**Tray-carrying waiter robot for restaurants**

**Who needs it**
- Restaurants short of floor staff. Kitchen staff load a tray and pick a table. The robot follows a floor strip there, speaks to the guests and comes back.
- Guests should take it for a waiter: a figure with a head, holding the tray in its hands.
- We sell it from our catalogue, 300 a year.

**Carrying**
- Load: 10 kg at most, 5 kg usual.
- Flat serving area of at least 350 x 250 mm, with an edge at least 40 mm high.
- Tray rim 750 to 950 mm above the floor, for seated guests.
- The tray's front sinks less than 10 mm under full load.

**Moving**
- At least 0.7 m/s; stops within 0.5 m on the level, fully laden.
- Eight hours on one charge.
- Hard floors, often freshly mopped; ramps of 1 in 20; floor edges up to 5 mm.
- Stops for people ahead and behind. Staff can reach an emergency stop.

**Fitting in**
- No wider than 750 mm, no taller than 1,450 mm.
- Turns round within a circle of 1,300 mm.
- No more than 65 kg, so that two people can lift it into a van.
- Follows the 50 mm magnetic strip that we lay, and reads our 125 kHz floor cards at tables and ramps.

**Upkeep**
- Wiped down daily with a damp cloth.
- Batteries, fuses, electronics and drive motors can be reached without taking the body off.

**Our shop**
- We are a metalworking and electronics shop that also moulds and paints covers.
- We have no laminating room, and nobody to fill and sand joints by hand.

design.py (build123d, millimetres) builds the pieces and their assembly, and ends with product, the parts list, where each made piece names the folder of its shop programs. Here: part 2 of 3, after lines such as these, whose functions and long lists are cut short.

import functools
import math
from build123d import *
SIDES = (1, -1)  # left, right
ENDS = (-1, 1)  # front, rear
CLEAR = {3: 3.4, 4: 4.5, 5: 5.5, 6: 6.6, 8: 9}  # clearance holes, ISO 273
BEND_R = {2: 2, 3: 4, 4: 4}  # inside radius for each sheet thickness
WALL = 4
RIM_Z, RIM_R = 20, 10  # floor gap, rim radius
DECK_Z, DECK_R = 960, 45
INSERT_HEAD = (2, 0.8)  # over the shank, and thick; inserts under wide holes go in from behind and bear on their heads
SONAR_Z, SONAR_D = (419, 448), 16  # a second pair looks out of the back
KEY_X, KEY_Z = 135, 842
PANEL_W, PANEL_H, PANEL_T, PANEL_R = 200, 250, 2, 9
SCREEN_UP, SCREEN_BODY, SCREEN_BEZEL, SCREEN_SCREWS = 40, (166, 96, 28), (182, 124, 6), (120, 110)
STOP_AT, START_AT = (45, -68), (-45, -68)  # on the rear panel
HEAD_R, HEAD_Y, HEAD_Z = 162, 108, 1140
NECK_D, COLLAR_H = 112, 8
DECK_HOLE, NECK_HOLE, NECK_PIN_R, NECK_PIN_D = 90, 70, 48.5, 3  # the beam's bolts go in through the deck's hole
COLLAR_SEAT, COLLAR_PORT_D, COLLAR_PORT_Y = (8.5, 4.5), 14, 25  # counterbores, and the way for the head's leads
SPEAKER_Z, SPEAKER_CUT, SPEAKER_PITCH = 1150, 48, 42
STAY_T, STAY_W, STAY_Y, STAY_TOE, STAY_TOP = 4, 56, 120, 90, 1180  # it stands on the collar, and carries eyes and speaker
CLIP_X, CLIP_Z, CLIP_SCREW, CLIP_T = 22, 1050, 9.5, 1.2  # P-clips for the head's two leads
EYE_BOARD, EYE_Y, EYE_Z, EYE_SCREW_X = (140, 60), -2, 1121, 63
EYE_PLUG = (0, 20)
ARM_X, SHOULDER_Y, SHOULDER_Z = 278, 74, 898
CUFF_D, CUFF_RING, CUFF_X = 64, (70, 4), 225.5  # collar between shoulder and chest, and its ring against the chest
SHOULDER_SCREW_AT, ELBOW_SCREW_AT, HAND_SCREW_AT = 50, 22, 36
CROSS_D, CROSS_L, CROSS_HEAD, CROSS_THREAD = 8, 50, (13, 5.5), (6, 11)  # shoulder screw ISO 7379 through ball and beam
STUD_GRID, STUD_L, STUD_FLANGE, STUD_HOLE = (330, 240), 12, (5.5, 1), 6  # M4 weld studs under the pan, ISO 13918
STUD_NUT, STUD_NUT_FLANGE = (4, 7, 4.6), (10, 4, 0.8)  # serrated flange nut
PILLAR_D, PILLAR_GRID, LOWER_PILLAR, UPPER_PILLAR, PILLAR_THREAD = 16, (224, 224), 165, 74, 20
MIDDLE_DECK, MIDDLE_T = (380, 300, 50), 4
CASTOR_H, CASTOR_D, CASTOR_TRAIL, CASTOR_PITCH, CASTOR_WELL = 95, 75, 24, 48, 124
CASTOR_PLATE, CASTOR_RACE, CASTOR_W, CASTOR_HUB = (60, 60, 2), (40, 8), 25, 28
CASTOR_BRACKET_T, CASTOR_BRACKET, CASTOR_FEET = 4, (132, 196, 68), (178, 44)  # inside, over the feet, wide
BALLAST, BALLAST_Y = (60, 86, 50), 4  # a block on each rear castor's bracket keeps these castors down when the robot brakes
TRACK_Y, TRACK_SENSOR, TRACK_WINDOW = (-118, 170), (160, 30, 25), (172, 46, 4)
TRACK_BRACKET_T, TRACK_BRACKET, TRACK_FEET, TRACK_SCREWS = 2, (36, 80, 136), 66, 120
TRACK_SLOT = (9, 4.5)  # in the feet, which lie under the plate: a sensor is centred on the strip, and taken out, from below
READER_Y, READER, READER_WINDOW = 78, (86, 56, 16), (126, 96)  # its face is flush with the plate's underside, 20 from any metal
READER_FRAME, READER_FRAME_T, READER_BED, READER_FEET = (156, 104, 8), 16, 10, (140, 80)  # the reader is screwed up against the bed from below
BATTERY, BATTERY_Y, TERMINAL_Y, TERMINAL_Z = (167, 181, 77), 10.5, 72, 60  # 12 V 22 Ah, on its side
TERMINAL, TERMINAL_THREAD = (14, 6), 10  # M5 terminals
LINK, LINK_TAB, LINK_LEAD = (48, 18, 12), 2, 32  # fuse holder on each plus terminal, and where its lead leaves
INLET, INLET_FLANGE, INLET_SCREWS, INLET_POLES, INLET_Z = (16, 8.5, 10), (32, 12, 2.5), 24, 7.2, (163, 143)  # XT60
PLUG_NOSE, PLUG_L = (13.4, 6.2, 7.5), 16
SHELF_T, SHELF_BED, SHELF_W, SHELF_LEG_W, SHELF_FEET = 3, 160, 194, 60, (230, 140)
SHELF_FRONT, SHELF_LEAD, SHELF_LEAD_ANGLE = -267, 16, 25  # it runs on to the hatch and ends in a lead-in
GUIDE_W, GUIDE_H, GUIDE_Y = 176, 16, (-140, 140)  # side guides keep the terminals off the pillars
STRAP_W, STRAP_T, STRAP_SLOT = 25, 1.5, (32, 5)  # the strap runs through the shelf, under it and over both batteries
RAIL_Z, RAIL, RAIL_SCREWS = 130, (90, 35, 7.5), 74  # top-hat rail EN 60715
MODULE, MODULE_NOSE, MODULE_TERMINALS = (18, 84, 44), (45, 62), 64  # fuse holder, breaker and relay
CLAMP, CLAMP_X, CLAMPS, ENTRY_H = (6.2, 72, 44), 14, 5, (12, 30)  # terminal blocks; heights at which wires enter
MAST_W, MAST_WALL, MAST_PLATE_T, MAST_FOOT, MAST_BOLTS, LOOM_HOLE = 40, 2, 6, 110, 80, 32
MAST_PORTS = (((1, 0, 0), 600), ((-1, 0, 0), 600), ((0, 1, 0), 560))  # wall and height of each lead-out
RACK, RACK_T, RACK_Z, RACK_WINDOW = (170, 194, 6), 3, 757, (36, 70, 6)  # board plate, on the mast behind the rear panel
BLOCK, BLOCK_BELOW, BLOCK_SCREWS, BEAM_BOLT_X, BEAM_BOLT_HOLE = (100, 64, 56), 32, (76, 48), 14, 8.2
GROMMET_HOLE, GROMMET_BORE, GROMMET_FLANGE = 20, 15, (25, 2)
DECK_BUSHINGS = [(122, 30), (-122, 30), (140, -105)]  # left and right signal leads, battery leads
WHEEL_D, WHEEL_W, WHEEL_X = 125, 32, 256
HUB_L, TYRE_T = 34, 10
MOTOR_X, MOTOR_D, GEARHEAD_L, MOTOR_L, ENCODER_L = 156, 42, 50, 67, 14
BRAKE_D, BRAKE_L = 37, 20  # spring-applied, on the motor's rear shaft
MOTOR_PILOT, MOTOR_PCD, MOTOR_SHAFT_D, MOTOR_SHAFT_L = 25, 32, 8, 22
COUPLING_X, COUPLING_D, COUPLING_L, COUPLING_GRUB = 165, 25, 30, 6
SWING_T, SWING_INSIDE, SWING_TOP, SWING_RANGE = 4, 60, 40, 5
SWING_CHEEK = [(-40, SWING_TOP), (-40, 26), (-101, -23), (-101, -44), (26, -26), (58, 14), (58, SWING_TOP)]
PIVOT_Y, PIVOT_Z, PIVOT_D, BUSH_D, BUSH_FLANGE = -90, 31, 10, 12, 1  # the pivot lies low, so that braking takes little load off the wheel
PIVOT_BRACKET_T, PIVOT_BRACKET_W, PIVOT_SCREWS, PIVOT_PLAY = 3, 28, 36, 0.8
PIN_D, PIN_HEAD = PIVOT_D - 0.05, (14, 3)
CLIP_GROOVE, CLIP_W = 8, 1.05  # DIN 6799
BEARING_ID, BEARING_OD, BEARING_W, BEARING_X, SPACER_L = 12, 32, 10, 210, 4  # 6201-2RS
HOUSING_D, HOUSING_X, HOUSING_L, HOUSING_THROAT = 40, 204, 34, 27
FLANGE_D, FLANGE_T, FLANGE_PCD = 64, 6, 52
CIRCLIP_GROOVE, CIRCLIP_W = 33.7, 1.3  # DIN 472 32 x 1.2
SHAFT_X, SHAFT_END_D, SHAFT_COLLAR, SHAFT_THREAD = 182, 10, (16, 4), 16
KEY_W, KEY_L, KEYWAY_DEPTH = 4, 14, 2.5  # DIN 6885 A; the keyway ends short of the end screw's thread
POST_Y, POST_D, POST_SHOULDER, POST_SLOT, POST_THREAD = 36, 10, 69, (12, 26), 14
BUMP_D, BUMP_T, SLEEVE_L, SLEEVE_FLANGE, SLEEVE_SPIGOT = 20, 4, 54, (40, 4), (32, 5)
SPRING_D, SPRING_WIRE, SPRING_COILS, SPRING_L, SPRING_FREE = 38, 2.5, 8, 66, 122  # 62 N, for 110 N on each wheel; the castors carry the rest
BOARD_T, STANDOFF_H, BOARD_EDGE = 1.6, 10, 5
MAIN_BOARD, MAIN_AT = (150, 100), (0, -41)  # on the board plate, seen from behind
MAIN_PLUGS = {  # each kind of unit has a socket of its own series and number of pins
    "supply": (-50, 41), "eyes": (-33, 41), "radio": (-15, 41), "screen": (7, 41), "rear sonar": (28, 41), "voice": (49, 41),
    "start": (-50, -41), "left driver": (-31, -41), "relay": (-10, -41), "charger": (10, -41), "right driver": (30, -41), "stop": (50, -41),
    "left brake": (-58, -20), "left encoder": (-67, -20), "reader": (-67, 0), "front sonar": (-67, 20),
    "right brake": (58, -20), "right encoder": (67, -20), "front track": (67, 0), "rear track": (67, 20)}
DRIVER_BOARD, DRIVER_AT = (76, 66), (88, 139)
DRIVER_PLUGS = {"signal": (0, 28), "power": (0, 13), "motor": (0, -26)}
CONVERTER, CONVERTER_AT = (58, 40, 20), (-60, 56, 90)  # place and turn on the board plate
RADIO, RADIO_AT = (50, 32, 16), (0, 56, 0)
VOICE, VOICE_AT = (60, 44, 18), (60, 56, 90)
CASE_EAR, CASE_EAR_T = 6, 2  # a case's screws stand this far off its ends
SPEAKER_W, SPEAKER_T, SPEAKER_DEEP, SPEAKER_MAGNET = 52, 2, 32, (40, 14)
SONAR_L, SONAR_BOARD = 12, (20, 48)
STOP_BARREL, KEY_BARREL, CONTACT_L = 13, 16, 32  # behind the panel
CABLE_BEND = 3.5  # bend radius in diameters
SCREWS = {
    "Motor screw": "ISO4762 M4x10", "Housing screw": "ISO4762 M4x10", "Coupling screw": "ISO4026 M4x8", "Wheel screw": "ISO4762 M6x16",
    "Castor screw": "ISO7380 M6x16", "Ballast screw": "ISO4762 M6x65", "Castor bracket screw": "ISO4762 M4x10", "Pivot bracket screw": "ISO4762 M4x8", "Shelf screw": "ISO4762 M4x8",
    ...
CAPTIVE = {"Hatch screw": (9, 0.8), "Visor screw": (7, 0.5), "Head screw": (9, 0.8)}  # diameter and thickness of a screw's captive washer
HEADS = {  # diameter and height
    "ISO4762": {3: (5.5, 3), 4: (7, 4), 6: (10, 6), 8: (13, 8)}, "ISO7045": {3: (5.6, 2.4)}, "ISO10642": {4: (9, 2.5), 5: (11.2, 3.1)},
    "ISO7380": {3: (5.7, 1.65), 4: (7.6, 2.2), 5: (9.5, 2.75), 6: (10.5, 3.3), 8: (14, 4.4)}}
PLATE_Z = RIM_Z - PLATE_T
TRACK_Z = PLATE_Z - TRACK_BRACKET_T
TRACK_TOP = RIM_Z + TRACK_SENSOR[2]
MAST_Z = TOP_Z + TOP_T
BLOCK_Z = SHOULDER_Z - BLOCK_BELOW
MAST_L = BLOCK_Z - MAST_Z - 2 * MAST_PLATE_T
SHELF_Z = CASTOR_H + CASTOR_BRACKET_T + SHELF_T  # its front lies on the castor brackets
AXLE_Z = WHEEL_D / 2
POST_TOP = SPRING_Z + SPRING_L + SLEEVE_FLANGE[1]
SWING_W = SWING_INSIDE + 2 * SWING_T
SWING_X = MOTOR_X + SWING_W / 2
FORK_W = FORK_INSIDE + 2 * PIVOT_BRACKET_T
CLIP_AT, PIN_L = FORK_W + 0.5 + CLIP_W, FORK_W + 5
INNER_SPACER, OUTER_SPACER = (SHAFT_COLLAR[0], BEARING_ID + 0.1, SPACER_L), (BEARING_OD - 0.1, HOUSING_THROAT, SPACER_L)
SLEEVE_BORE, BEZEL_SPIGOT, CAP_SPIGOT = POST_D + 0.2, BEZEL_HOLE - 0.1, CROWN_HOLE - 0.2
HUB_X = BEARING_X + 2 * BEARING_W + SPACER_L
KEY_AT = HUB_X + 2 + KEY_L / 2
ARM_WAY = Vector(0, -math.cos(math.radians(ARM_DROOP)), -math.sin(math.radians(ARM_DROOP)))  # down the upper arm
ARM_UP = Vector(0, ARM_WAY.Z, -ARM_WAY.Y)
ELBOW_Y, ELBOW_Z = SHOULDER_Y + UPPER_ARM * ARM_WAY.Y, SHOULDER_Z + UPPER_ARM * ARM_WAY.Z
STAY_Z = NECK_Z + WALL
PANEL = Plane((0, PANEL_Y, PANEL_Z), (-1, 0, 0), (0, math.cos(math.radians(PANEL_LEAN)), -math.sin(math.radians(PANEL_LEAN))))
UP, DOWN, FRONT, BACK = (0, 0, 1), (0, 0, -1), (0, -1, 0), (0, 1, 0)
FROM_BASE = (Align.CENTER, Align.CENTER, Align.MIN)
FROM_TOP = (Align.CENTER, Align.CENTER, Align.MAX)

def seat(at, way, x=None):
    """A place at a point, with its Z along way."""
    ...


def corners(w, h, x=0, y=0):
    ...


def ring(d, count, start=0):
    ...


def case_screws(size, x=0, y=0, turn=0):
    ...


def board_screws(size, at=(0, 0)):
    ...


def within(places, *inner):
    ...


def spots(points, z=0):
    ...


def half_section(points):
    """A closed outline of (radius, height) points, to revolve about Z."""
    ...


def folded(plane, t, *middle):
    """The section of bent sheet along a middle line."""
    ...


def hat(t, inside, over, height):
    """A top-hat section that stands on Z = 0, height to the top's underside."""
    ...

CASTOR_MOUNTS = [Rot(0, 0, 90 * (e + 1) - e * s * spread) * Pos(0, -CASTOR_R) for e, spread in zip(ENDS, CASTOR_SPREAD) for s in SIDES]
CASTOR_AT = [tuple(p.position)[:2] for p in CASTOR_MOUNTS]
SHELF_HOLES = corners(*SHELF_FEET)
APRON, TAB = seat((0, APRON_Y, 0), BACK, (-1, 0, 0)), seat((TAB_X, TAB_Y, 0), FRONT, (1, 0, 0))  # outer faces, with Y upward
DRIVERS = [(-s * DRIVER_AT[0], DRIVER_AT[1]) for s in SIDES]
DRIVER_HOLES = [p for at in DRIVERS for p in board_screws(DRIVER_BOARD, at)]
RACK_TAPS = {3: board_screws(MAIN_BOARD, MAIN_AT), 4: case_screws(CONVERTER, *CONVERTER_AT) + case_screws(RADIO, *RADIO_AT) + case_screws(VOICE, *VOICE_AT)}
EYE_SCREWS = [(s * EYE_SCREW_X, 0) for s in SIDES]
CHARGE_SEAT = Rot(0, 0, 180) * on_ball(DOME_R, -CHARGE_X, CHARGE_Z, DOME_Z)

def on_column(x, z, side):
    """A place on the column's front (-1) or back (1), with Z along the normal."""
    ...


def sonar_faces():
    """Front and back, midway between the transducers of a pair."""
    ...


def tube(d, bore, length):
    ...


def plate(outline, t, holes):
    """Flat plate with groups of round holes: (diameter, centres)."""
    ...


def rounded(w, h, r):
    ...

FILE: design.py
def make_mast_cap():
    return plate(rounded(BLOCK[0], BLOCK[1] + 4, 4), MAST_PLATE_T, [(6, corners(*BLOCK_SCREWS))])


def mast_ports():
    return [seat(Vector(way) * MAST_W / 2 + (0, 0, z - MAST_Z - MAST_PLATE_T), way, UP) for way, z in MAST_PORTS]


def make_mast_tube():
    with BuildPart() as mast:
        with BuildSketch():
            RectangleRounded(MAST_W, MAST_W, 2 * MAST_WALL)
            RectangleRounded(MAST_W - 2 * MAST_WALL, MAST_W - 2 * MAST_WALL, MAST_WALL, mode=Mode.SUBTRACT)
        extrude(amount=MAST_L)
        with Locations(*mast_ports()):
            Hole(GROMMET_HOLE / 2, 2 * MAST_WALL)
    return mast.part


def tapped_hole(d, depth):
    """A blind tapped hole down from Z = 0, with the drill's run-on."""
    core = {5: 4.2, 6: 5, 8: 6.8}[d]
    with BuildPart() as hole:
        Cylinder(d / 2, depth, align=FROM_TOP)
        Cylinder(core / 2, depth + d / 2, align=FROM_TOP)
    return hole.part


def make_lower_pillar():
    with BuildPart() as pillar:
        Cylinder(PILLAR_D / 2, LOWER_PILLAR, align=FROM_BASE)
        chamfer(pillar.edges().filter_by(GeomType.CIRCLE), 0.5)
        with Locations(Pos(0, 0, LOWER_PILLAR), Rot(180, 0, 0)):
            add(tapped_hole(8, PILLAR_THREAD), mode=Mode.SUBTRACT)
    return pillar.part


def make_upper_pillar():
    with BuildPart() as pillar:
        Cylinder(PILLAR_D / 2, UPPER_PILLAR, align=FROM_BASE)
        chamfer(pillar.edges().filter_by(GeomType.CIRCLE), 0.5)
        Hole(CLEAR[8] / 2)
    return pillar.part


def make_castor_bracket():
    inside, over, width = CASTOR_BRACKET
    with BuildPart() as bracket:
        extrude(hat(CASTOR_BRACKET_T, inside, over, CASTOR_H - RIM_Z), width / 2, both=True)
        with Locations(*corners(*CASTOR_FEET)):
            Hole(CLEAR[4] / 2)
        with Locations(*corners(CASTOR_PITCH, CASTOR_PITCH)):
            Hole(CLEAR[6] / 2)
    return bracket.part


def make_ballast():
    """About the castor's king pin; the castor's screws run through it."""
    with BuildSketch() as outline:
        with Locations((0, BALLAST_Y)):
            Rectangle(*BALLAST[:2])
    return plate(outline.sketch, BALLAST[2], [(CLEAR[6], corners(CASTOR_PITCH, CASTOR_PITCH))])


def make_track_bracket():
    inside, over, width = TRACK_BRACKET
    with BuildPart() as bracket:
        extrude(hat(TRACK_BRACKET_T, inside, over, TRACK_TOP - TRACK_Z), width / 2, both=True)
        with BuildSketch():
            with GridLocations(TRACK_FEET, 0, 2, 1):
                SlotOverall(*TRACK_SLOT, rotation=90)
            with GridLocations(0, TRACK_SCREWS, 1, 2):
                Circle(CLEAR[4] / 2)
        extrude(amount=TRACK_TOP, mode=Mode.SUBTRACT)
    return bracket.part


def make_battery_shelf():
    t, top, back = SHELF_T, SHELF_Z - RIM_Z, BATTERY_Y + BATTERY[1]
    bed, guide_x = top - t / 2, (GUIDE_W + t) / 2
    with BuildPart() as shelf:
        with Locations((0, SHELF_FRONT, top)):
            Box(SHELF_BED, back - SHELF_FRONT - 9, t, align=(Align.CENTER, Align.MIN, Align.MAX))
        revolve(shelf.faces().sort_by(Axis.Y)[0], Axis((0, SHELF_FRONT, top - t - BEND_R[t]), (1, 0, 0)), SHELF_LEAD_ANGLE)  # lead-in
        extrude(shelf.faces().sort_by(Axis.Y)[0], SHELF_LEAD)
        legs = extrude(hat(t, SHELF_W, SHELF_FEET[0] + 22, top - t), SHELF_LEG_W / 2, both=True, mode=Mode.PRIVATE)
        with GridLocations(0, SHELF_FEET[1], 1, 2):
            add(legs)
        guides = extrude(folded(Plane.XZ, t, (-guide_x, top + GUIDE_H), (-guide_x, bed), (guide_x, bed), (guide_x, top + GUIDE_H)), SHELF_LEG_W / 2, both=True, mode=Mode.PRIVATE)
        with Locations(*[(0, y) for y in GUIDE_Y]):
            add(guides)
        stop = extrude(folded(Plane.YZ, t, (back - 20, bed), (back + t / 2, bed), (back + t / 2, top + 24)), 20, both=True, mode=Mode.PRIVATE)
        with GridLocations(100, 0, 2, 1):  # back stops, one each side of the strap
            add(stop)
        with BuildSketch():
            with Locations((0, BATTERY_Y - BATTERY[1] - STRAP_T + STRAP_SLOT[1] / 2)):
                SlotOverall(*STRAP_SLOT)
            with Locations(*SHELF_HOLES):
                Circle(CLEAR[4] / 2)
        extrude(amount=top, mode=Mode.SUBTRACT)
    return shelf.part


# ---------------------------------------------------------------- drive unit

def make_left_swing_arm():
    """About the axle, with X = 0 midway between the cheeks."""
    x, top = (SWING_W - SWING_T) / 2, SWING_TOP - SWING_T / 2
    with BuildPart() as arm:
        extrude(folded(Plane.XZ, SWING_T, (-x, -AXLE_Z), (-x, top), (x, top), (x, -AXLE_Z)), WHEEL_D, both=True)
        with BuildSketch(Plane.YZ) as cheek:
            Polygon(*SWING_CHEEK, align=None)
            fillet(cheek.vertices().filter_by(lambda v: v.Y < SWING_TOP - 1), 10)
            with Locations((PIVOT_Y, PIVOT_Z - AXLE_Z)):
                Circle(BUSH_D / 2, mode=Mode.SUBTRACT)
        extrude(amount=SWING_W, both=True, mode=Mode.INTERSECT)
        for side, pilot, pcd, d in ((-1, MOTOR_PILOT, MOTOR_PCD, CLEAR[4]), (1, HOUSING_D, FLANGE_PCD, 4)):
            with BuildSketch(Plane.YZ):
                Circle(pilot / 2 + 0.1)
                with PolarLocations(pcd / 2, 4, 45):
                    Circle(d / 2)
            extrude(amount=side * SWING_W, mode=Mode.SUBTRACT)
        with BuildSketch():
            with Locations((0, POST_Y)):
                SlotOverall(POST_SLOT[1], POST_SLOT[0], rotation=90)
        extrude(amount=SWING_TOP, mode=Mode.SUBTRACT)
    return arm.part


def make_right_swing_arm():
    with BuildPart() as arm:
        add(make_left_swing_arm())
        mirror(about=Plane.YZ, mode=Mode.REPLACE)
    return arm.part


def make_pivot_bracket():
    t, x, h = PIVOT_BRACKET_T, (FORK_W - PIVOT_BRACKET_T) / 2, PIVOT_Z - PLATE_Z
    with BuildPart() as bracket:
        extrude(folded(Plane.XZ, t, (-x, h + 14), (-x, t / 2), (x, t / 2), (x, h + 14)), PIVOT_BRACKET_W / 2, both=True)
        fillet(bracket.edges().filter_by(Axis.X).group_by(Axis.Z)[-1], 12)
        with Locations(seat((0, 0, h), (1, 0, 0))):
            Hole(PIVOT_D / 2)
        with GridLocations(PIVOT_SCREWS, 0, 2, 1):
            Hole(CLEAR[4] / 2)
    return bracket.part


def make_pivot_pin():
    with BuildPart() as pin:
        Cylinder(PIN_D / 2, PIN_L, align=FROM_TOP)
        Cylinder(PIN_HEAD[0] / 2, PIN_HEAD[1], align=FROM_BASE)
        chamfer(pin.edges().group_by(Axis.Z)[0] + pin.edges().group_by(Axis.Z)[-1], 0.5)
        with Locations((0, 0, -CLIP_AT)):
            add(tube(PIVOT_D, CLIP_GROOVE, CLIP_W), mode=Mode.SUBTRACT)
    return pin.part


def make_bearing_housing():
    """Z runs outward from the housing's inner end."""
    with BuildPart() as housing:
        Cylinder(HOUSING_D / 2, HOUSING_L, align=FROM_BASE)
        with Locations((0, 0, MOTOR_X + SWING_W - HOUSING_X)):
            Cylinder(FLANGE_D / 2, FLANGE_T, align=FROM_BASE)
        Hole(HOUSING_THROAT / 2)
        with Locations((0, 0, BEARING_X - HOUSING_X)):
            Cylinder(BEARING_OD / 2, HOUSING_L, align=FROM_BASE, mode=Mode.SUBTRACT)
        chamfer(housing.edges().group_by(Axis.Z)[-1] + housing.edges().group_by(Axis.Z)[0].sort_by(Edge.radius)[-1:], 0.5)
        with Locations((0, 0, HUB_X - HOUSING_X)):
            Cylinder(CIRCLIP_GROOVE / 2, CIRCLIP_W, align=FROM_BASE, mode=Mode.SUBTRACT)
        with PolarLocations(FLANGE_PCD / 2, 4, 45):
            Hole(CLEAR[4] / 2)
    return housing.part


def shaft_outline():
    """(radius, Z) from the inner end to the outer; Z is the distance from the robot's middle."""
    end, r, seat_r, hub_r = HUB_X + HUB_L - 1, SHAFT_END_D / 2 - 0.01, BEARING_ID / 2 + 0.004, BEARING_ID / 2 - 0.01
    collar_r, collar_z = SHAFT_COLLAR[0] / 2, BEARING_X - SHAFT_COLLAR[1]
    return [(r - 0.5, SHAFT_X), (r, SHAFT_X + 0.5), (r, collar_z), (collar_r, collar_z), (collar_r, BEARING_X),
            (seat_r, BEARING_X), (seat_r, HUB_X), (hub_r, HUB_X + 0.5), (hub_r, end - 0.5), (hub_r - 0.5, end)]


def make_wheel_shaft():
    outline = shaft_outline()
    with BuildPart() as shaft:
        revolve(half_section([(0, SHAFT_X), *outline, (0, outline[-1][1])]), Axis.Z)
        with Locations((0, 0, outline[-1][1])):
            add(tapped_hole(6, SHAFT_THREAD), mode=Mode.SUBTRACT)
        with BuildSketch(Plane.YZ.offset(BEARING_ID / 2 - KEYWAY_DEPTH)):
            with Locations((0, KEY_AT)):
                SlotOverall(KEY_L, KEY_W, rotation=90)
        extrude(amount=KEY_W, mode=Mode.SUBTRACT)
        with Locations((SHAFT_END_D - 1, 0, COUPLING_X + COUPLING_L)):  # flat for the coupling's set screw
            Box(SHAFT_END_D, SHAFT_END_D, COUPLING_L, align=FROM_TOP, mode=Mode.SUBTRACT)
    return shaft.part


def make_inner_spacer():
    return tube(*INNER_SPACER)


def make_outer_spacer():
    return tube(*OUTER_SPACER)


def make_guide_post():
    with BuildPart() as post:
        Cylinder(BUMP_D / 2, POST_SHOULDER, align=FROM_BASE)
        Cylinder(POST_D / 2, POST_TOP - PLATE_Z, align=FROM_BASE)
        chamfer(post.edges().group_by(Axis.Z)[0] + post.edges().group_by(Axis.Z)[-1], 0.5)
        with Locations(Pos(0, 0, POST_TOP - PLATE_Z)):
            add(tapped_hole(6, SHAFT_THREAD), mode=Mode.SUBTRACT)
        with Locations(Rot(180, 0, 0)):
            add(tapped_hole(5, POST_THREAD), mode=Mode.SUBTRACT)
    return post.part


def make_spring_sleeve():
    with BuildPart() as sleeve:
        Cylinder(BUMP_D / 2, SLEEVE_L, align=FROM_TOP)
        Cylinder(SLEEVE_SPIGOT[0] / 2, SLEEVE_FLANGE[1] + SLEEVE_SPIGOT[1], align=FROM_TOP)  # centres the spring
        chamfer(sleeve.edges().group_by(Axis.Z)[0] + sleeve.edges().filter_by(GeomType.CIRCLE).group_by(Edge.radius)[-1].sort_by(Axis.Z)[:1], 0.5)
        Cylinder(SLEEVE_FLANGE[0] / 2, SLEEVE_FLANGE[1], align=FROM_TOP)
        Hole(SLEEVE_BORE / 2)
    return sleeve.part


def make_bump_washer():
    return tube(BUMP_D, POST_D - 0.6, BUMP_T)


def make_spring():
    return tube(SPRING_D, SPRING_D - 2 * SPRING_WIRE, SPRING_L)


# ---------------------------------------------------------------- circuit boards

def make_main_board():
    return plate(rounded(*MAIN_BOARD, 3), BOARD_T, [(3.2, board_screws(MAIN_BOARD))])


def make_driver_board():
    return plate(rounded(*DRIVER_BOARD, 3), BOARD_T, [(3.2, board_screws(DRIVER_BOARD))])


def make_eye_board():
    return plate(rounded(*EYE_BOARD, 6), BOARD_T, [(3.2, EYE_SCREWS)])


# ---------------------------------------------------------------- bought: fasteners and drive parts

@functools.cache
def make_screw(name):
    standard, size = SCREWS[name].split(" M")
    d, length = map(int, size.split("x"))
    across, high = HEADS.get(standard, {}).get(d, (d, 0))
    washer, t = CAPTIVE.get(name, (0, 0))
    with BuildPart() as screw:
        with Locations((0, 0, t)):
            Cylinder(d / 2, length, align=FROM_TOP)
            chamfer(screw.edges().group_by(Axis.Z)[0], d / 12)
            if standard == "ISO10642":
                Cone(d / 2, across / 2, high, align=FROM_TOP)
            elif high:
                Cylinder(across / 2, high, align=FROM_BASE)
                fillet(screw.edges().group_by(Axis.Z)[-1], high * (0.1 if standard == "ISO4762" else 0.8))
        if washer:
            Cylinder(washer / 2, t, align=FROM_BASE)
        with BuildSketch(screw.faces().sort_by(Axis.Z)[-1]):
            RegularPolygon(d * (0.38 if standard == "ISO4762" else 0.28), 6, major_radius=False)
        extrude(amount=-0.4 * d, mode=Mode.SUBTRACT)
    return screw.part


def make_nut(d, flats, high):
    with BuildPart() as nut:
        with BuildSketch():
            RegularPolygon(flats / 2, 6, major_radius=False)
        extrude(amount=high)
        Hole(d / 2)
    return nut.part


def make_lock_nut(d):
    flats, high, over = {6: (10, 5.2, 7), 8: (13, 6.8, 9.2)}[d]
    with BuildPart() as nut:
        add(make_nut(d, flats, high))
        add(tube(0.94 * flats, d, over))
    return nut.part


def make_flange_nut():
    with BuildPart() as nut:
        add(make_nut(*STUD_NUT))
        add(tube(*STUD_NUT_FLANGE))
    return nut.part


def make_weld_stud():
    with BuildPart() as stud:
        Cylinder(STUD_FLANGE[0] / 2, STUD_FLANGE[1], align=FROM_BASE)
        chamfer(stud.edges().group_by(Axis.Z)[-1], STUD_FLANGE[1] / 4)
        Cylinder(2, STUD_L, align=FROM_BASE)
        chamfer(stud.edges().group_by(Axis.Z)[-1], 0.4)
    return stud.part


def make_shoulder_screw():
    """Z = 0 under the head."""
    with BuildPart() as screw:
        Cylinder(CROSS_D / 2 - 0.015, CROSS_L, align=FROM_TOP)
        chamfer(screw.edges().group_by(Axis.Z)[0], 0.25)
        Cylinder(CROSS_THREAD[0] / 2, CROSS_L + CROSS_THREAD[1], align=FROM_TOP)
        Cylinder(CROSS_HEAD[0] / 2, CROSS_HEAD[1], align=FROM_BASE)
        chamfer(screw.edges().group_by(Axis.Z)[0] + screw.edges().group_by(Axis.Z)[-1], 0.5)
        with BuildSketch(screw.faces().sort_by(Axis.Z)[-1]):
            RegularPolygon(2, 6, major_radius=False)
        extrude(amount=-3.3, mode=Mode.SUBTRACT)
    return screw.part


def make_insert(d):
    with BuildPart() as insert:
        Cylinder((d + 1) / 2, WALL, align=FROM_TOP)
        Hole(d / 2)
    return insert.part


def make_headed_insert(d):
    with BuildPart() as insert:
        add(make_insert(d))
        with Locations((0, 0, -WALL - INSERT_HEAD[1])):
            add(tube(d + 1 + INSERT_HEAD[0], d, INSERT_HEAD[1]))
    return insert.part


def make_standoff():
    with BuildPart() as standoff:
        with BuildSketch():
            RegularPolygon(2.75, 6, major_radius=False, rotation=30)
        extrude(amount=STANDOFF_H)
        Cylinder(1.5, 6, align=FROM_TOP)
        with Locations((0, 0, STANDOFF_H)):
            Hole(1.5, 6)
    return standoff.part


def make_neck_pin():
    with BuildPart() as pin:
        Cylinder(NECK_PIN_D / 2, COLLAR_H + 2 * WALL, align=FROM_BASE)
        chamfer(pin.edges().filter_by(GeomType.CIRCLE), 0.3)
    return pin.part


def make_grommet():
    flange, lip = GROMMET_FLANGE
    with BuildPart() as grommet:
        with Locations((0, 0, lip / 2), (0, 0, -MAST_WALL - lip / 2)):
            Cylinder(flange / 2, lip)
        fillet(grommet.edges().filter_by(GeomType.CIRCLE), 0.4 * lip)
        Cylinder(GROMMET_HOLE / 2, MAST_WALL, align=FROM_TOP)
        Hole(GROMMET_BORE / 2)
    return grommet.part


def make_bushing():
    r, t = GROMMET_HOLE / 2, MIDDLE_T
    with BuildPart() as bushing:
        revolve(half_section([(r - 1.5, 1.5), (r + 2, 1.5), (r + 2, 0), (r - 0.1, 0), (r - 0.1, -t - 0.2), (r + 0.6, -t - 0.2), (r - 0.5, -t - 4), (r - 1.5, -t - 4)]), Axis.Z)
        with Locations((0, 0, -1)):  # slits free four barbed fingers
            with PolarLocations(r, 4, 45):
                Box(4, 1.5, 2 * t, align=FROM_TOP, mode=Mode.SUBTRACT)
    return bushing.part


def make_cable_clip():
    with BuildPart() as clip:
        with BuildSketch(Plane.XZ):
            Rectangle(CLIP_SCREW + 5, 2 * CLIP_T, align=Align.MIN)
            with Locations((0, 1.5 + CLIP_T)):
                Circle(1.5 + CLIP_T)
                Circle(1.5, mode=Mode.SUBTRACT)
        extrude(amount=5, both=True)
        fillet(clip.edges().filter_by(Axis.Z).group_by(Axis.X)[-1], 4)
        with Locations((CLIP_SCREW, 0)):
            Hole(2.2)
    return clip.part


def make_bush():
    with BuildPart() as bush:
        Cylinder(9, BUSH_FLANGE, align=FROM_BASE)
        Cylinder(BUSH_D / 2, 7 - BUSH_FLANGE, align=FROM_TOP)
        chamfer(bush.edges().group_by(Axis.Z)[0], 0.4)
        Hole(PIVOT_D / 2 + 0.02)
    return bush.part


def make_pin_clip():
    with BuildPart() as clip:
        add(tube(16, CLIP_GROOVE, 1))
        Box(10, 6.5, 3, align=(Align.MIN, Align.CENTER, Align.CENTER), mode=Mode.SUBTRACT)
    return clip.part


def make_circlip():
    with BuildPart() as clip:
        with BuildSketch():
            Circle(CIRCLIP_GROOVE / 2)
            with Locations((0, -0.6)):
                Circle(CIRCLIP_GROOVE / 2 - 2.6, mode=Mode.SUBTRACT)
            with PolarLocations(CIRCLIP_GROOVE / 2 - 2.8, 2, -114, 96):  # lugs for the pliers
                Circle(2.6)
                Circle(1.25, mode=Mode.SUBTRACT)
            Rectangle(6.6, CIRCLIP_GROOVE, align=(Align.CENTER, Align.MAX), mode=Mode.SUBTRACT)
        extrude(amount=1.2)
    return clip.part


def make_key():
    with BuildPart() as key:
        with BuildSketch():
            SlotOverall(KEY_L, KEY_W)
        extrude(amount=KEY_W)
    return key.part


def make_gearbox():
    with BuildPart() as gearbox:
        Cylinder(MOTOR_D / 2, GEARHEAD_L, align=FROM_TOP)
        with PolarLocations(MOTOR_PCD / 2, 4, 45):
            Hole(2, 8)
        Cylinder(MOTOR_PILOT / 2, 2.5, align=FROM_BASE)
        chamfer(gearbox.edges().group_by(Axis.Z)[-1], 0.4)
        Hole(MOTOR_SHAFT_D / 2 + 0.03, 12)
    return gearbox.part


def make_motor():
    with BuildPart() as motor:
        with Locations((0, 0, -GEARHEAD_L)):
            Cylinder(MOTOR_D / 2 - 0.1, MOTOR_L, align=FROM_TOP)
    return motor.part


def make_brake():
    with BuildPart() as brake:
        with Locations((0, 0, -GEARHEAD_L - MOTOR_L)):
            Cylinder(BRAKE_D / 2, BRAKE_L, align=FROM_TOP)
    return brake.part


def make_encoder():
    """Its lead plugs in at +X."""
    with BuildPart() as encoder:
        with Locations((0, 0, -GEARHEAD_L - MOTOR_L - BRAKE_L)):
            Cylinder(MOTOR_D / 2 - 2, ENCODER_L, align=FROM_TOP)
            fillet(encoder.edges().group_by(Axis.Z)[0], 2)
            Box(MOTOR_D / 2, 16, ENCODER_L - 3, align=(Align.MIN, Align.CENTER, Align.MAX))
    return encoder.part


def make_motor_shaft():
    with BuildPart() as shaft:
        with Locations((0, 0, MOTOR_SHAFT_L)):
            Cylinder(MOTOR_SHAFT_D / 2, MOTOR_SHAFT_L + 11.9, align=FROM_TOP)
            chamfer(shaft.edges().group_by(Axis.Z)[-1], 0.4)
            with Locations((MOTOR_SHAFT_D - 1, 0, 0)):
                Box(MOTOR_SHAFT_D, MOTOR_SHAFT_D, 16, align=FROM_TOP, mode=Mode.SUBTRACT)
    return shaft.part

def make_coupling():
    with BuildPart() as coupling:
        Cylinder(COUPLING_D / 2, COUPLING_L, align=FROM_BASE)
        Hole(MOTOR_SHAFT_D / 2, COUPLING_L / 2 - 1)
        with Locations((0, 0, COUPLING_L)):
            Hole(SHAFT_END_D / 2, COUPLING_L / 2 - 1)
        with Locations((0, 0, COUPLING_L / 2)):  # the sliding disc shows between the hubs
            with Locations((0, 0, -3)):
                add(tube(COUPLING_D + 1, COUPLING_D - 1, 6), mode=Mode.SUBTRACT)
        with Locations(*[seat((COUPLING_D / 2, 0, z), (1, 0, 0)) for z in (COUPLING_GRUB, COUPLING_L - COUPLING_GRUB)]):
            Hole(2, COUPLING_D / 2)
    return coupling.part


def make_wheel_centre():
    """About the middle of the tread."""
    bore, rim, w, nose, end = BEARING_ID / 2, WHEEL_D / 2 - TYRE_T, WHEEL_W / 2, HUB_X - WHEEL_X, HUB_X + HUB_L - WHEEL_X
    with BuildPart() as wheel:
        revolve(half_section([(bore, nose), (9, nose), (9, -w), (15, -w), (16, -4), (rim - 6, -4), (rim - 5, -w), (rim, -w),
                              (rim, w), (rim - 5, w), (rim - 6, 4), (16, 4), (15, end), (bore, end)]), Axis.Z)
        Box(bore + 1.8, KEY_W, 2 * HUB_L, align=(Align.MIN, Align.CENTER, Align.CENTER), mode=Mode.SUBTRACT)
        with PolarLocations(31, 6):
            Hole(8)
    return wheel.part


def make_tyre():
    with BuildPart() as tyre:
        Cylinder(WHEEL_D / 2, WHEEL_W)
        fillet(tyre.edges().filter_by(GeomType.CIRCLE), 4)
        Hole(WHEEL_D / 2 - TYRE_T)
    return tyre.part


def make_castor_plate():
    w, d, t = CASTOR_PLATE
    with BuildPart() as top:
        with Locations((0, 0, -t)):
            add(plate(rounded(w, d, 5), t, [(6.2, corners(CASTOR_PITCH, CASTOR_PITCH))]))
            Cone(0.46 * CASTOR_RACE[0], 0.36 * CASTOR_RACE[0], CASTOR_RACE[1] / 2 - 0.2, align=FROM_TOP)  # upper race
            Cylinder(4, CASTOR_RACE[1] + 2.2, align=FROM_TOP)  # king pin
        with Locations((0, 0, -t - CASTOR_RACE[1] - 2.2)):
            Cone(3.6, 5.8, 1.8, align=FROM_TOP)
    return top.part


def make_castor_fork():
    top, axle = -CASTOR_PLATE[2] - CASTOR_RACE[1], (-CASTOR_TRAIL, CASTOR_D / 2 - CASTOR_H)
    with BuildPart() as fork:
        y = CASTOR_HUB / 2 + 1
        extrude(folded(Plane.YZ, 2, (-y, -CASTOR_H), (-y, top - 1), (y, top - 1), (y, -CASTOR_H)), CASTOR_D, both=True)
        with BuildSketch(Plane.XZ):
            with Locations(axle):
                Circle(8)
            with Locations((0, top - 4)):
                Rectangle(CASTOR_RACE[0], 8)
            make_hull()
        extrude(amount=CASTOR_D, both=True, mode=Mode.INTERSECT)
        with Locations((0, 0, top)):
            Cone(CASTOR_RACE[0] / 2, 0.46 * CASTOR_RACE[0], CASTOR_RACE[1] / 2, align=FROM_BASE)  # lower race
            Hole(4.1, CASTOR_RACE[1])
        with Locations(seat((axle[0], 0, axle[1]), BACK)):
            Cylinder(3, CASTOR_HUB + 12)
            with Locations((0, 0, y + 1), (0, 0, -y - 5)):
                add(make_nut(5, 10, 4))
    return fork.part


def make_castor_wheel():
    with BuildPart() as wheel:
        with Locations(seat((-CASTOR_TRAIL, 0, CASTOR_D / 2 - CASTOR_H), BACK)):
            Cylinder(CASTOR_D / 2, CASTOR_W)
            fillet(wheel.edges().filter_by(GeomType.CIRCLE), 3)
            Cylinder(7.5, CASTOR_HUB - 0.4)
            Hole(3.1)
    return wheel.part


# ---------------------------------------------------------------- bought: electrics

def on_terminal(e):
    """The foot of a battery's plus (-1) or minus terminal (1)."""
    return seat((BATTERY[0] / 2, e * TERMINAL_Y, TERMINAL_Z), (1, 0, 0), BACK)


def make_battery():
    with BuildPart() as battery:
        Box(*BATTERY, align=FROM_BASE)
        fillet(battery.edges().filter_by(Axis.X), 3)
        with Locations(*map(on_terminal, ENDS)):  # the minus terminal's lug lies under a boot
            Cylinder(TERMINAL[0] / 2, TERMINAL[1], align=FROM_BASE)
        with Locations(on_terminal(-1) * Pos(0, 0, TERMINAL[1])):
            Hole(2.5, TERMINAL_THREAD)
    return battery.part


def make_battery_fuse():
    """An insulated holder whose tab is screwed to the terminal, so that no wire lies before the fuse."""
    length, w, high = LINK
    with BuildPart() as holder:
        with BuildSketch():
            with Locations(((length - w) / 2, 0)):
                RectangleRounded(length, w, 3)
        extrude(amount=high)
        Cylinder(TERMINAL[0] / 2 + 0.2, TERMINAL[1], align=FROM_BASE, mode=Mode.SUBTRACT)
        with Locations((0, 0, high)):
            CounterBoreHole(CLEAR[5] / 2, 5.5, high - TERMINAL[1] - LINK_TAB)
    return holder.part


def keyed(w, h):
    """The section of a battery plug: two corners are cut, so that it goes in one way round."""
    with BuildSketch() as section:
        Rectangle(w, h)
        chamfer(section.vertices().group_by(Axis.X)[-1], 2)
    return section.sketch


def make_battery_socket():
    with BuildPart() as socket:
        add(plate(rounded(*INLET_FLANGE[:2], 3), INLET_FLANGE[2], [(CLEAR[3], ring(INLET_SCREWS, 2))]))
        extrude(rounded(*INLET[:2], 1), -INLET[2])
        with BuildSketch(Plane.XY.offset(INLET_FLANGE[2])):
            add(keyed(PLUG_NOSE[0] + 0.1, PLUG_NOSE[1] + 0.1))
        extrude(amount=-PLUG_NOSE[2] - 0.5, mode=Mode.SUBTRACT)
    return socket.part


def make_battery_plug():
    with BuildPart() as plug:
        extrude(rounded(*INLET[:2], 1), PLUG_L)
        extrude(keyed(*PLUG_NOSE[:2]), -PLUG_NOSE[2])
        chamfer(plug.edges().group_by(Axis.Z)[0], 0.4)
    return plug.part


def make_strap():
    length, high = 2 * BATTERY[1], BATTERY[2] + SHELF_T
    with BuildPart() as strap:
        with BuildSketch(Plane.YZ):
            RectangleRounded(length + 2 * STRAP_T, high + 2 * STRAP_T, 3 + STRAP_T)
            RectangleRounded(length, high, 3, mode=Mode.SUBTRACT)
        extrude(amount=STRAP_W / 2, both=True)
        with Locations((0, -length / 2 - 4, 0)):  # cam buckle
            Box(STRAP_W + 6, 8, 36)
    return strap.part


def make_case(size):
    """A potted module with a fixing ear at each end."""
    with BuildPart() as case:
        add(plate(rounded(size[0] + 4 * CASE_EAR - 2, 14, 4), CASE_EAR_T, [(CLEAR[4], case_screws(size))]))
        extrude(rounded(*size[:2], 3), size[2])
        fillet(case.edges().group_by(Axis.Z)[-1], 1.5)
    return case.part


def make_track_sensor():
    with BuildPart() as sensor:
        Box(*TRACK_SENSOR, align=FROM_TOP)
        fillet(sensor.edges().filter_by(Axis.X), 2)
        with GridLocations(TRACK_SCREWS, 0, 2, 1):
            Hole(2, 8)
    return sensor.part


def make_rail():
    length, w, high = RAIL
    half = [(w / 2, high - 0.5), (13, high - 0.5), (13, 0.5)]
    with BuildPart() as rail:
        with BuildSketch(Plane.YZ):
            with BuildLine():
                FilletPolyline(*half, *[(-y, z) for y, z in reversed(half)], radius=1.3)
            trace(line_width=1)
        extrude(amount=length / 2, both=True)
        with GridLocations(RAIL_SCREWS, 0, 2, 1):
            Hole(CLEAR[4] / 2)
    return rail.part


def rail_housing(size, screws, lanes):
    """A housing for the top-hat rail, with Z = 0 on the rail's top. Wires enter at its ends, under screws that face outward."""
    w, length, high = size
    with BuildPart() as housing:
        with BuildSketch(Plane.YZ):
            with Locations((0, -4)):
                Rectangle(length, high + 4, align=(Align.CENTER, Align.MIN))
            Rectangle(RAIL[1], 1, align=(Align.CENTER, Align.MAX), mode=Mode.SUBTRACT)
            Rectangle(RAIL[1] - 1.2, 4, align=(Align.CENTER, Align.MAX), mode=Mode.SUBTRACT)
        extrude(amount=w / 2 - 0.1, both=True)
        with Locations(*[(x, e * y, high) for e in ENDS for y in screws for x in lanes]):
            Hole(2.25, 2)
        with Locations(*[seat((x, e * length / 2, h), (0, e, 0)) for e in ENDS for h in ENTRY_H for x in lanes]):
            Hole(2, 2)
    return housing.part


def make_module(handle):
    with BuildPart() as module:
        add(rail_housing(MODULE, [MODULE_TERMINALS / 2], (-4, 4)))
        Box(MODULE[0] - 0.2, *MODULE_NOSE, align=FROM_BASE)
        with Locations((0, 0, MODULE_NOSE[1])):
            Box(*handle, align=FROM_BASE)
    return module.part


def make_terminal_block():
    return rail_housing(CLAMP, [CLAMP[1] / 6, CLAMP[1] / 3], [0])


def make_speaker():
    with BuildPart() as speaker:
        add(plate(rounded(SPEAKER_W, SPEAKER_W, 5), SPEAKER_T, [(CLEAR[3], corners(SPEAKER_PITCH, SPEAKER_PITCH))]))
        Cone(SPEAKER_MAGNET[0] / 2 - 4, SPEAKER_CUT / 2 - 0.5, SPEAKER_DEEP - SPEAKER_MAGNET[1], align=FROM_TOP)
        with Locations((0, 0, -SPEAKER_DEEP)):
            Cylinder(SPEAKER_MAGNET[0] / 2, SPEAKER_MAGNET[1], align=FROM_BASE)
        with Locations((0, 0, SPEAKER_T)):
            Cone(7, SPEAKER_CUT / 2 - 2, 10, align=FROM_TOP, mode=Mode.SUBTRACT)
    return speaker.part


def make_sonar():
    with BuildPart() as sonar:
        with GridLocations(0, SONAR_Z[1] - SONAR_Z[0], 1, 2):
            Cylinder(SONAR_D / 2 - 0.05, SONAR_L, align=FROM_TOP)
            Hole(SONAR_D / 2 - 1.5, 1)
        with Locations((0, 0, -SONAR_L)):
            Box(*SONAR_BOARD, BOARD_T, align=FROM_TOP)
    return sonar.part


def make_screen():
    with BuildPart() as screen:
        extrude(rounded(*SCREEN_BEZEL[:2], 5), SCREEN_BEZEL[2])
        chamfer(screen.edges().group_by(Axis.Z)[-1], 1.5)
        extrude(rounded(*SCREEN_BODY[:2], 3), -SCREEN_BODY[2])
        with Locations(*corners(*SCREEN_SCREWS)):
            Hole(1.5, SCREEN_BEZEL[2] - 1)
        with Locations((0, 0, SCREEN_BEZEL[2])):  # glass
            Box(154, 86, 2, mode=Mode.SUBTRACT)
    return screen.part


def make_panel_head(d, length, collar, high):
    """The collar and threaded barrel of a panel switch or socket, with the panel's face at Z = 0."""
    with BuildPart() as head:
        Cylinder(collar / 2, high, align=FROM_BASE)
        chamfer(head.edges().group_by(Axis.Z)[-1], 1.2)
        Cylinder(d / 2, length, align=FROM_TOP)
        with Locations((0, 0, high)):
            Hole(d / 2 - 2, min(high - 1, 6))
    return head.part


def make_stop_head():
    with BuildPart() as head:
        with Locations((0, 0, 39)):
            Cylinder(20, 19, align=FROM_TOP)
            fillet(head.edges().group_by(Axis.Z)[-1], 9)
            Cylinder(8.9, 34, align=FROM_TOP)
    return head.part


def make_key_lock():
    with BuildPart() as lock:
        with Locations((0, 0, 3)):
            Cylinder(8.9, 7, align=FROM_BASE)
            Box(2, 8, 22, align=FROM_BASE)
        with BuildSketch(Plane.YZ):
            with Locations((0, 32)):
                RectangleRounded(24, 20, 7)
            with Locations((0, 37)):
                Circle(2.5, mode=Mode.SUBTRACT)
        extrude(amount=1, both=True)
    return lock.part


def make_contacts():
    with BuildPart() as block:
        extrude(rounded(29.5, 29.5, 2), -6)
        Box(10, 38, CONTACT_L, align=FROM_TOP)
        with Locations((0, 14, -CONTACT_L), (0, -14, -CONTACT_L)):  # screw terminals
            Hole(3, 2)
    return block.part


def make_charge_socket():
    with BuildPart() as socket:
        add(make_panel_head(16, 14, 21, 4))
        Cylinder(5.5, 3.5, align=FROM_BASE)  # the live contacts lie deep in this insulator
        with Locations((0, 0, 3.5)):
            with PolarLocations(3.5, 3):
                Hole(1.2, 8)
    return socket.part


# ---------------------------------------------------------------- places

def level(spots, z, way=UP):
    return [seat((*p, z), way, (1, 0, 0)) for p in spots]


def on_axle(x, across=DOWN):
    """Left and right, x from the middle, with Z outward."""
    return [seat((s * x, 0, AXLE_Z), (s, 0, 0), across) for s in SIDES]


def on_pivot(x, way=1):
    return [seat((s * (SWING_X + x), PIVOT_Y, PIVOT_Z), (s * way, 0, 0), UP) for s in SIDES]


def on_arms(y, z, way=UP):
    return level([(s * ARM_X, y) for s in SIDES], z, way)


def both(first, second):
    """Two lists of left and right, as left, left, right, right."""
    return [p for pair in zip(first, second) for p in pair]


SHOULDER, ELBOW = Vector(0, SHOULDER_Y, SHOULDER_Z), Vector(0, ELBOW_Y, ELBOW_Z)
ARM_SCREWS = [  # the point on the tube's axis, and the way that the screw's head looks
    (SHOULDER + ARM_WAY * SHOULDER_SCREW_AT, ARM_UP), (ELBOW - ARM_WAY * ELBOW_SCREW_AT, -ARM_UP), (ELBOW + Vector(FRONT) * ELBOW_SCREW_AT, Vector(UP))]
HEAD = Pos(0, HEAD_Y, HEAD_Z)
CASTOR_SEATS = within(CASTOR_MOUNTS, Pos(0, 0, CASTOR_H))
CASTOR_BOLTS = within(CASTOR_SEATS, *spots(corners(CASTOR_PITCH, CASTOR_PITCH)))
CASTORS = [Pos(*p, CASTOR_H) * Rot(0, 0, -90) for p in CASTOR_AT]
READER_SEAT = seat((0, READER_Y, RIM_Z + READER_BED), DOWN, (1, 0, 0))
BATTERIES = [(0, BATTERY_Y + e * BATTERY[1] / 2) for e in ENDS]
BATTERY_FUSES = within(level(BATTERIES, SHELF_Z), on_terminal(-1))
INLETS = within([TAB], *[Pos(0, z) for z in INLET_Z])
FUSE, BREAKER, RELAY = (APRON * Pos(k * MODULE[0], RAIL_Z, RAIL[2]) for k in (-2, -1, 0))
BLOCKS = [APRON * Pos(CLAMP_X + k * CLAMP[0], RAIL_Z, RAIL[2]) for k in range(CLAMPS)]
DRIVER_SEATS = within([APRON], *spots(DRIVERS, STANDOFF_H))
RACK_FACE = seat((0, SHOULDER_Y + MAST_W / 2 + RACK_T, RACK_Z), BACK, (-1, 0, 0))
MAIN_SEAT = RACK_FACE * Pos(*MAIN_AT, STANDOFF_H)
STANDOFFS = within([RACK_FACE], *spots(RACK_TAPS[3])) + within([APRON], *spots(DRIVER_HOLES))
CONVERTER_SEAT, RADIO_SEAT, VOICE_SEAT = (RACK_FACE * Location((x, y), turn) for x, y, turn in (CONVERTER_AT, RADIO_AT, VOICE_AT))
STOP, START = (PANEL.location * Pos(*at, PANEL_T) for at in (STOP_AT, START_AT))
SCREEN = PANEL.location * Pos(0, SCREEN_UP, PANEL_T)
SPEAKER = seat((0, STAY_Y + STAY_T, SPEAKER_Z), BACK, (1, 0, 0))
EYES = seat((0, EYE_Y, EYE_Z), FRONT, (1, 0, 0))
CABLE_CLIPS = [seat((s * CLIP_X, STAY_Y + STAY_T, CLIP_Z), BACK, (-s, 0, 0)) for s in SIDES]
CUFFS = [seat(SHOULDER + (s * CUFF_X, 0, 0), (s, 0, 0)) for s in SIDES]
PORTS = within([Pos(0, SHOULDER_Y, MAST_Z + MAST_PLATE_T)], *mast_ports())


# ---------------------------------------------------------------- harness

def cable(d, colour, *path, start="frame"):
    """Straight runs with a bend at each corner; the first point lies on the body start."""
    path = [Vector(p) for p in path]
    ways = [(b - a).normalized() for a, b in zip(path, path[1:])]
    through = [(path[0], ways[0])]
    for corner, u, v in zip(path[1:], ways, ways[1:]):
        back = CABLE_BEND * d * math.tan(math.radians(u.get_angle(v)) / 2)
        through += [(corner - u * back, u), (corner + v * back, v)]
    through.append((path[-1], ways[-1]))
    return {"d": d, "finish": f"{colour} plastic", "through": [["frame" if k else start, list(p), list(way)] for k, (p, way) in enumerate(through)]}


def at(place, x=0, y=0, z=0):
    return tuple((place * Pos(x, y, z)).position)


def over(z, a, b):
    """Straight up or down from a, across at the height z, and into b."""
    return [a, (*a[:2], z), (*b[:2], z), b]


def around(y, a, b):
    """Straight out of a, across in the plane at y, and into b."""
    return [a, (a[0], y, a[2]), (b[0], y, b[2]), b]


def main_plug(name, pin=0):
    return at(MAIN_SEAT * Pos(*MAIN_PLUGS[name]), pin, 0, BOARD_T)


def driver_plug(s, name, pin=0):
    return at(DRIVER_SEATS[SIDES.index(s)] * Pos(*DRIVER_PLUGS[name]), pin, 0, BOARD_T)


def terminal(module, end, row, x):
    """A wire's entry at the lower (-1) or upper end (1), in the front (0) or rear row (1)."""
    return at(module, x, end * (MODULE[1] / 2 - 2), ENTRY_H[row])


def block(number, end, row):
    return at(BLOCKS[number - 1], 0, end * (CLAMP[1] / 2 - 2), ENTRY_H[row])


def drop(point, z):
    return [point, (*point[:2], z)]


def into(y, point):
    return [(point[0], y, point[2]), point]


def up_mast(start, z, port, across, row):
    """Up from start, under the top deck at z, up the mast and out of a port. Leads of row 1 lie nearer that port's wall than those of row 0."""
    way, height = Vector(MAST_PORTS[port][0]), MAST_PORTS[port][1] + (4, -1.5)[row]
    middle = Vector(0, SHOULDER_Y, height) + Vector(-way.Y, way.X) * across
    lane = middle + way * ((6, 11) if way.Y else (2.5, 7))[row]
    return [*over(z, start, tuple(lane)), tuple(middle + way * (MAST_W / 2 + 16))]


def rise(y, point):
    """Up behind the board plate in the plane at y, and into a socket; the further out, the lower it starts."""
    return [(point[0], y, 645 - 3 * (y - 129)), *into(y, point)]


def battery_cables():
    side, front, back = BATTERY[0] / 2 + 3, INLET_FLANGE[2] + PLUG_L, -INLET[2]
    pole = lambda k, e, z: at(INLETS[k], e * INLET_POLES / 2, 0, z)
    x, y = DECK_BUSHINGS[2]

    def pigtail(k, e, z, turn):
        """The rear battery's pair runs outside the shelf's guide, clear of the front battery."""
        start = at(BATTERY_FUSES[k], LINK_LEAD, -LINK[1] / 2, LINK[2] / 2) if e < 0 else (side, BATTERIES[k][1] + TERMINAL_Y, SHELF_Z + TERMINAL_Z - TERMINAL[0] / 2)
        lane = [(GUIDE_W / 2 + 9, start[1] - 30, z)] if k else []
        return [*drop(start, z), *lane, ((lane or [start])[0][0], turn, z), *into(turn, pole(k, e, front))]

    def to_rail(k, e, dx, dy, z, end):
        start = pole(k, e, back)
        return [start, (start[0], -135, start[2]), *over(z, (x + dx, y + dy, start[2]), end)[:2], (x + dx, 150 + 2 * dx, z), (end[0], 150 + 2 * dx, z), *drop(end, z)[::-1]]

    return [
        cable(3, "red", *pigtail(0, -1, 142, -208)), cable(3, "black", *pigtail(0, 1, 138, -214)),
        cable(3, "red", *pigtail(1, -1, 134, -220)), cable(3, "black", *pigtail(1, 1, 130, -226)),
        cable(3, "blue", *around(-145, pole(0, 1, back), pole(1, -1, back))),
        cable(3, "red", *to_rail(0, -1, -3, 0, 203, terminal(FUSE, 1, 0, -4))),
        cable(3, "black", *to_rail(1, 1, 3, 0, 197, block(4, 1, 0)))]


def power_cables():
    key = on_column(KEY_X, KEY_Z, 1) * Pos(0, 0, 2 - KEY_BARREL - CONTACT_L)
    converter = lambda x, y: at(CONVERTER_SEAT, x, y, CONVERTER[2])
    to_driver = lambda start, z, s, pin, x, y: [*drop(start, z), (s * x, y, z), *into(y, driver_plug(s, "power", pin))]
    charge = lambda dx, end: [*[at(Pos(dx, 0, 0) * CHARGE_SEAT, 0, 0, depth) for depth in (-14, -34)], *drop(end, 78)[::-1]]
    return [
        cable(2.5, "red", *over(72, terminal(FUSE, -1, 0, -4), terminal(BREAKER, -1, 0, 4))),
        cable(2.5, "red", *over(192, terminal(BREAKER, 1, 1, 4), block(2, 1, 1))),
        cable(2.5, "red", *over(72, block(2, -1, 0), terminal(RELAY, -1, 0, -4))),
        cable(2.5, "orange", *over(184, terminal(RELAY, 1, 1, -4), block(1, 1, 1))),
        cable(2.5, "orange", *to_driver(block(1, -1, 0), 80, 1, 3, 56, 246)), cable(2.5, "black", *to_driver(block(3, -1, 1), 56, 1, -3, 62, 250)),
        cable(2.5, "orange", *to_driver(block(1, -1, 1), 64, -1, 3, 62, 250)), cable(2.5, "black", *to_driver(block(4, -1, 0), 80, -1, -3, 56, 246)),
        cable(2.5, "red", *charge(4, block(2, -1, 1))), cable(2.5, "black", *charge(0, block(4, -1, 1))), cable(2, "white", *charge(-4, block(5, -1, 1))),
        cable(2.5, "red", *up_mast(block(2, 1, 0), 214, 2, 0, 0), (0, 134, 640), (0, 134, 780), at(key, 0, 14, -25), at(key, 0, 14)),
        cable(2.5, "yellow", at(key, 0, -14), at(key, 0, -14, -20), *into(135, converter(20, 8))),
        cable(2.5, "black", *up_mast(block(3, 1, 0), 225, 2, 0, 1), (0, 139, 620), (0, 139, 770), *into(139, converter(10, -8))),
        cable(3.5, "grey", *around(135, converter(-20, 10), main_plug("supply")))]


def motor_cables(s, side):
    """The leads plug in at the gear motor; their loops let the drive plate down far enough to unplug them."""
    k, end, arm = SIDES.index(s), MOTOR_X - GEARHEAD_L - MOTOR_L, f"{side} swing arm"
    (x, y), motor, signal = DECK_BUSHINGS[k], driver_plug(s, "motor"), driver_plug(s, "signal")
    back = lambda along, d, to: [(s * along, d / 2, AXLE_Z), (s * along, to, AXLE_Z)]

    def loop(along, d, to, out, z, dy):
        return [*back(along, d, to), (s * out, to, z), (s * out, y + dy + 25, z), (s * (out + 22), y + dy, z)], (x - s * 3, y + dy, z)

    encoder, brake = loop(end - BRAKE_L - 6, MOTOR_D, 115, 64, 80, -3), loop(end - BRAKE_L / 2, BRAKE_D, 100, 58, 73, 3)
    return [cable(4.5, "black", *back(end + 6, MOTOR_D, 130), (s * 60, 190, AXLE_Z), (s * 74, 238, AXLE_Z), *into(238, motor), start=arm),
            cable(3.5, "grey", *encoder[0], *up_mast(encoder[1], 212, k, -s * 2.2, 0), *rise(129, main_plug(f"{side} encoder")), start=arm),
            cable(3, "violet", *brake[0], *up_mast(brake[1], 206, k, s * 2.2, 0), *rise(139, main_plug(f"{side} brake")), start=arm),
            cable(3, "grey", signal, *up_mast((signal[0], 230, signal[2]), 208, 2, -s * 4, 0), *rise(129, main_plug(f"{side} driver")))]


def base_signals():
    (x, y), run = DECK_BUSHINGS[1], GUIDE_W / 2 + 9
    reader = at(READER_SEAT, 30, 0, 0)

    def track(e, z, dx, dy):
        middle = TRACK_Y[ENDS.index(e)]
        return [(6 - TRACK_SENSOR[0] / 2, middle, TRACK_TOP), (6 - TRACK_SENSOR[0] / 2, middle, 70), (-run, e * 125, 85), (-run, e * 125, z), (-run, e * 70, z)], (x + dx, y + dy, z)

    front, rear = track(-1, 140, -3, -3), track(1, 150, -3, 3)
    return [
        cable(3.5, "black", *front[0], *up_mast(front[1], 220, 1, 2.2, 1), *rise(134, main_plug("front track"))),
        cable(3.5, "black", *rear[0], *up_mast(rear[1], 226, 1, -2.2, 1), *rise(139, main_plug("rear track"))),
        cable(3.5, "grey", *drop(reader, 48), (84, y, 48), *up_mast((3 - x, y, 48), 220, 0, -2.2, 1), *rise(134, main_plug("reader"))),
        cable(3, "grey", *up_mast(terminal(RELAY, 1, 0, 4), 221, 2, -4, 1), *rise(134, main_plug("relay"))),
        cable(2.5, "orange", *drop(block(1, 1, 0), 232), *up_mast((30, 90, 232), 232, 0, 2.2, 1)[1:], *rise(152, main_plug("relay", 4))),
        cable(2, "white", *up_mast(block(5, 1, 0), 218, 2, 4, 1), *rise(134, main_plug("charger")))]


def chest_signals():
    front, rear = ([at(face, 0, 0, -SONAR_L - BOARD_T - depth) for depth in (0, 15)] for face in sonar_faces())
    eyes, speaker, screen = at(EYES, *EYE_PLUG), at(SPEAKER, -19, 0, -10), at(SCREEN, MAIN_PLUGS["screen"][0], -20, -SCREEN_BODY[2])
    port, clip = HEAD_Y + COLLAR_PORT_Y, STAY_Y + STAY_T + 1.5 + CLIP_T
    clipped = lambda s: [(s * 2, port, DECK_Z - 20), (s * 2, port, STAY_Z + 10), (s * CLIP_X, clip, CLIP_Z - 20), (s * CLIP_X, clip, CLIP_Z + 20), (s * 35, clip, CLIP_Z + 50)]
    buttons = (  # each core: colour, pin, plane of its loop, terminal
        ("stop", STOP, STOP_BARREL + CONTACT_L - 2, (("red", -2, 131, 14), ("brown", 2, 135, -14))),
        ("start", START, 30, (("green", -2.5, 128, 6), ("black", 0, 132, 0), ("white", 2.5, 136, -6))))
    return [
        cable(3, "grey", *front, (40, -45, 520), (110, 120, 690), *into(139, main_plug("front sonar"))),
        cable(3, "grey", *rear, (-14, 175, 600), (-14, 145, 660), (-14, 145, 730), *into(145, main_plug("rear sonar"))),
        cable(3, "grey", *around(129, main_plug("radio"), at(RADIO_SEAT, -15, 0, RADIO[2]))),
        cable(3, "grey", *around(129, main_plug("voice"), at(VOICE_SEAT, -20, 10, VOICE[2]))),
        cable(3.5, "black", *around(155, main_plug("screen"), screen)),
        *[cable(2, colour, *around(y, main_plug(name, pin), at(place, 0, up, -depth))) for name, place, depth, cores in buttons for colour, pin, y, up in cores],
        cable(3, "grey", main_plug("eyes"), *drop((main_plug("eyes")[0], 128, main_plug("eyes")[2]), BLOCK_Z), *clipped(1), (35, 110, eyes[2]), (0, 35, eyes[2]), eyes),
        cable(3, "blue", *into(130, at(VOICE_SEAT, 20, 10, VOICE[2]))[::-1], (-40, 130, BLOCK_Z + 10), *clipped(-1), (-35, *speaker[1:]), speaker)]


# ---------------------------------------------------------------- order of assembly

def each(name, count, first=1):
    return [f"{name}-{k}" for k in range(first, first + count)]


def put(*copies, way=UP, travel=80):
    return {"put": list(copies), "from": list(way), "travel": travel}


def group(name, steps, way=UP, travel=200):
    return [{"group": name, "steps": steps}, put(f"@{name}", way=way, travel=travel)]


def normal(place, way=1):
    return tuple(Plane(place).z_dir * way)


def one_by_one(name, places, travel=15, way=1):
    return [put(f"{name}-{k}", way=normal(p, way), travel=travel) for k, p in enumerate(places, 1)]


def of_side(k, *names):
    """The copies on the left (k = 1) or right (2); a name may come with its number a side."""
    return [copy for name, count in (n if isinstance(n, tuple) else (n, 1) for n in names) for copy in each(name, count, (k - 1) * count + 1)]


def drive_steps(k, side):
    out, inward = (SIDES[k - 1], 0, 0), (-SIDES[k - 1], 0, 0)
    fit = lambda *names, way=out: put(*of_side(k, *names), way=way, travel=100)
    bearing = lambda n: put(f"Inner ring-{n}", f"Outer ring-{n}", way=out)
    spindle = [fit("Wheel shaft"), bearing(2 * k - 1), fit("Inner spacer"), fit("Outer spacer"), bearing(2 * k),
               fit("Key", way=DOWN), fit("Bearing housing", way=inward), fit("Circlip")]
    return [put(f"{side} swing arm-1"), put(f"Bush-{2 * k - 1}", way=inward), put(f"Bush-{2 * k}", way=out),
            fit("Gearbox", "Motor", "Brake", "Encoder", "Motor shaft", way=inward), fit(("Motor screw", 4)), fit("Coupling"), *group(f"{side} spindle", spindle, out, 100),
            fit(("Housing screw", 4)), fit(("Coupling screw", 2), way=DOWN), fit("Wheel centre", "Tyre"), fit("Wheel washer"), fit("Wheel screw")]
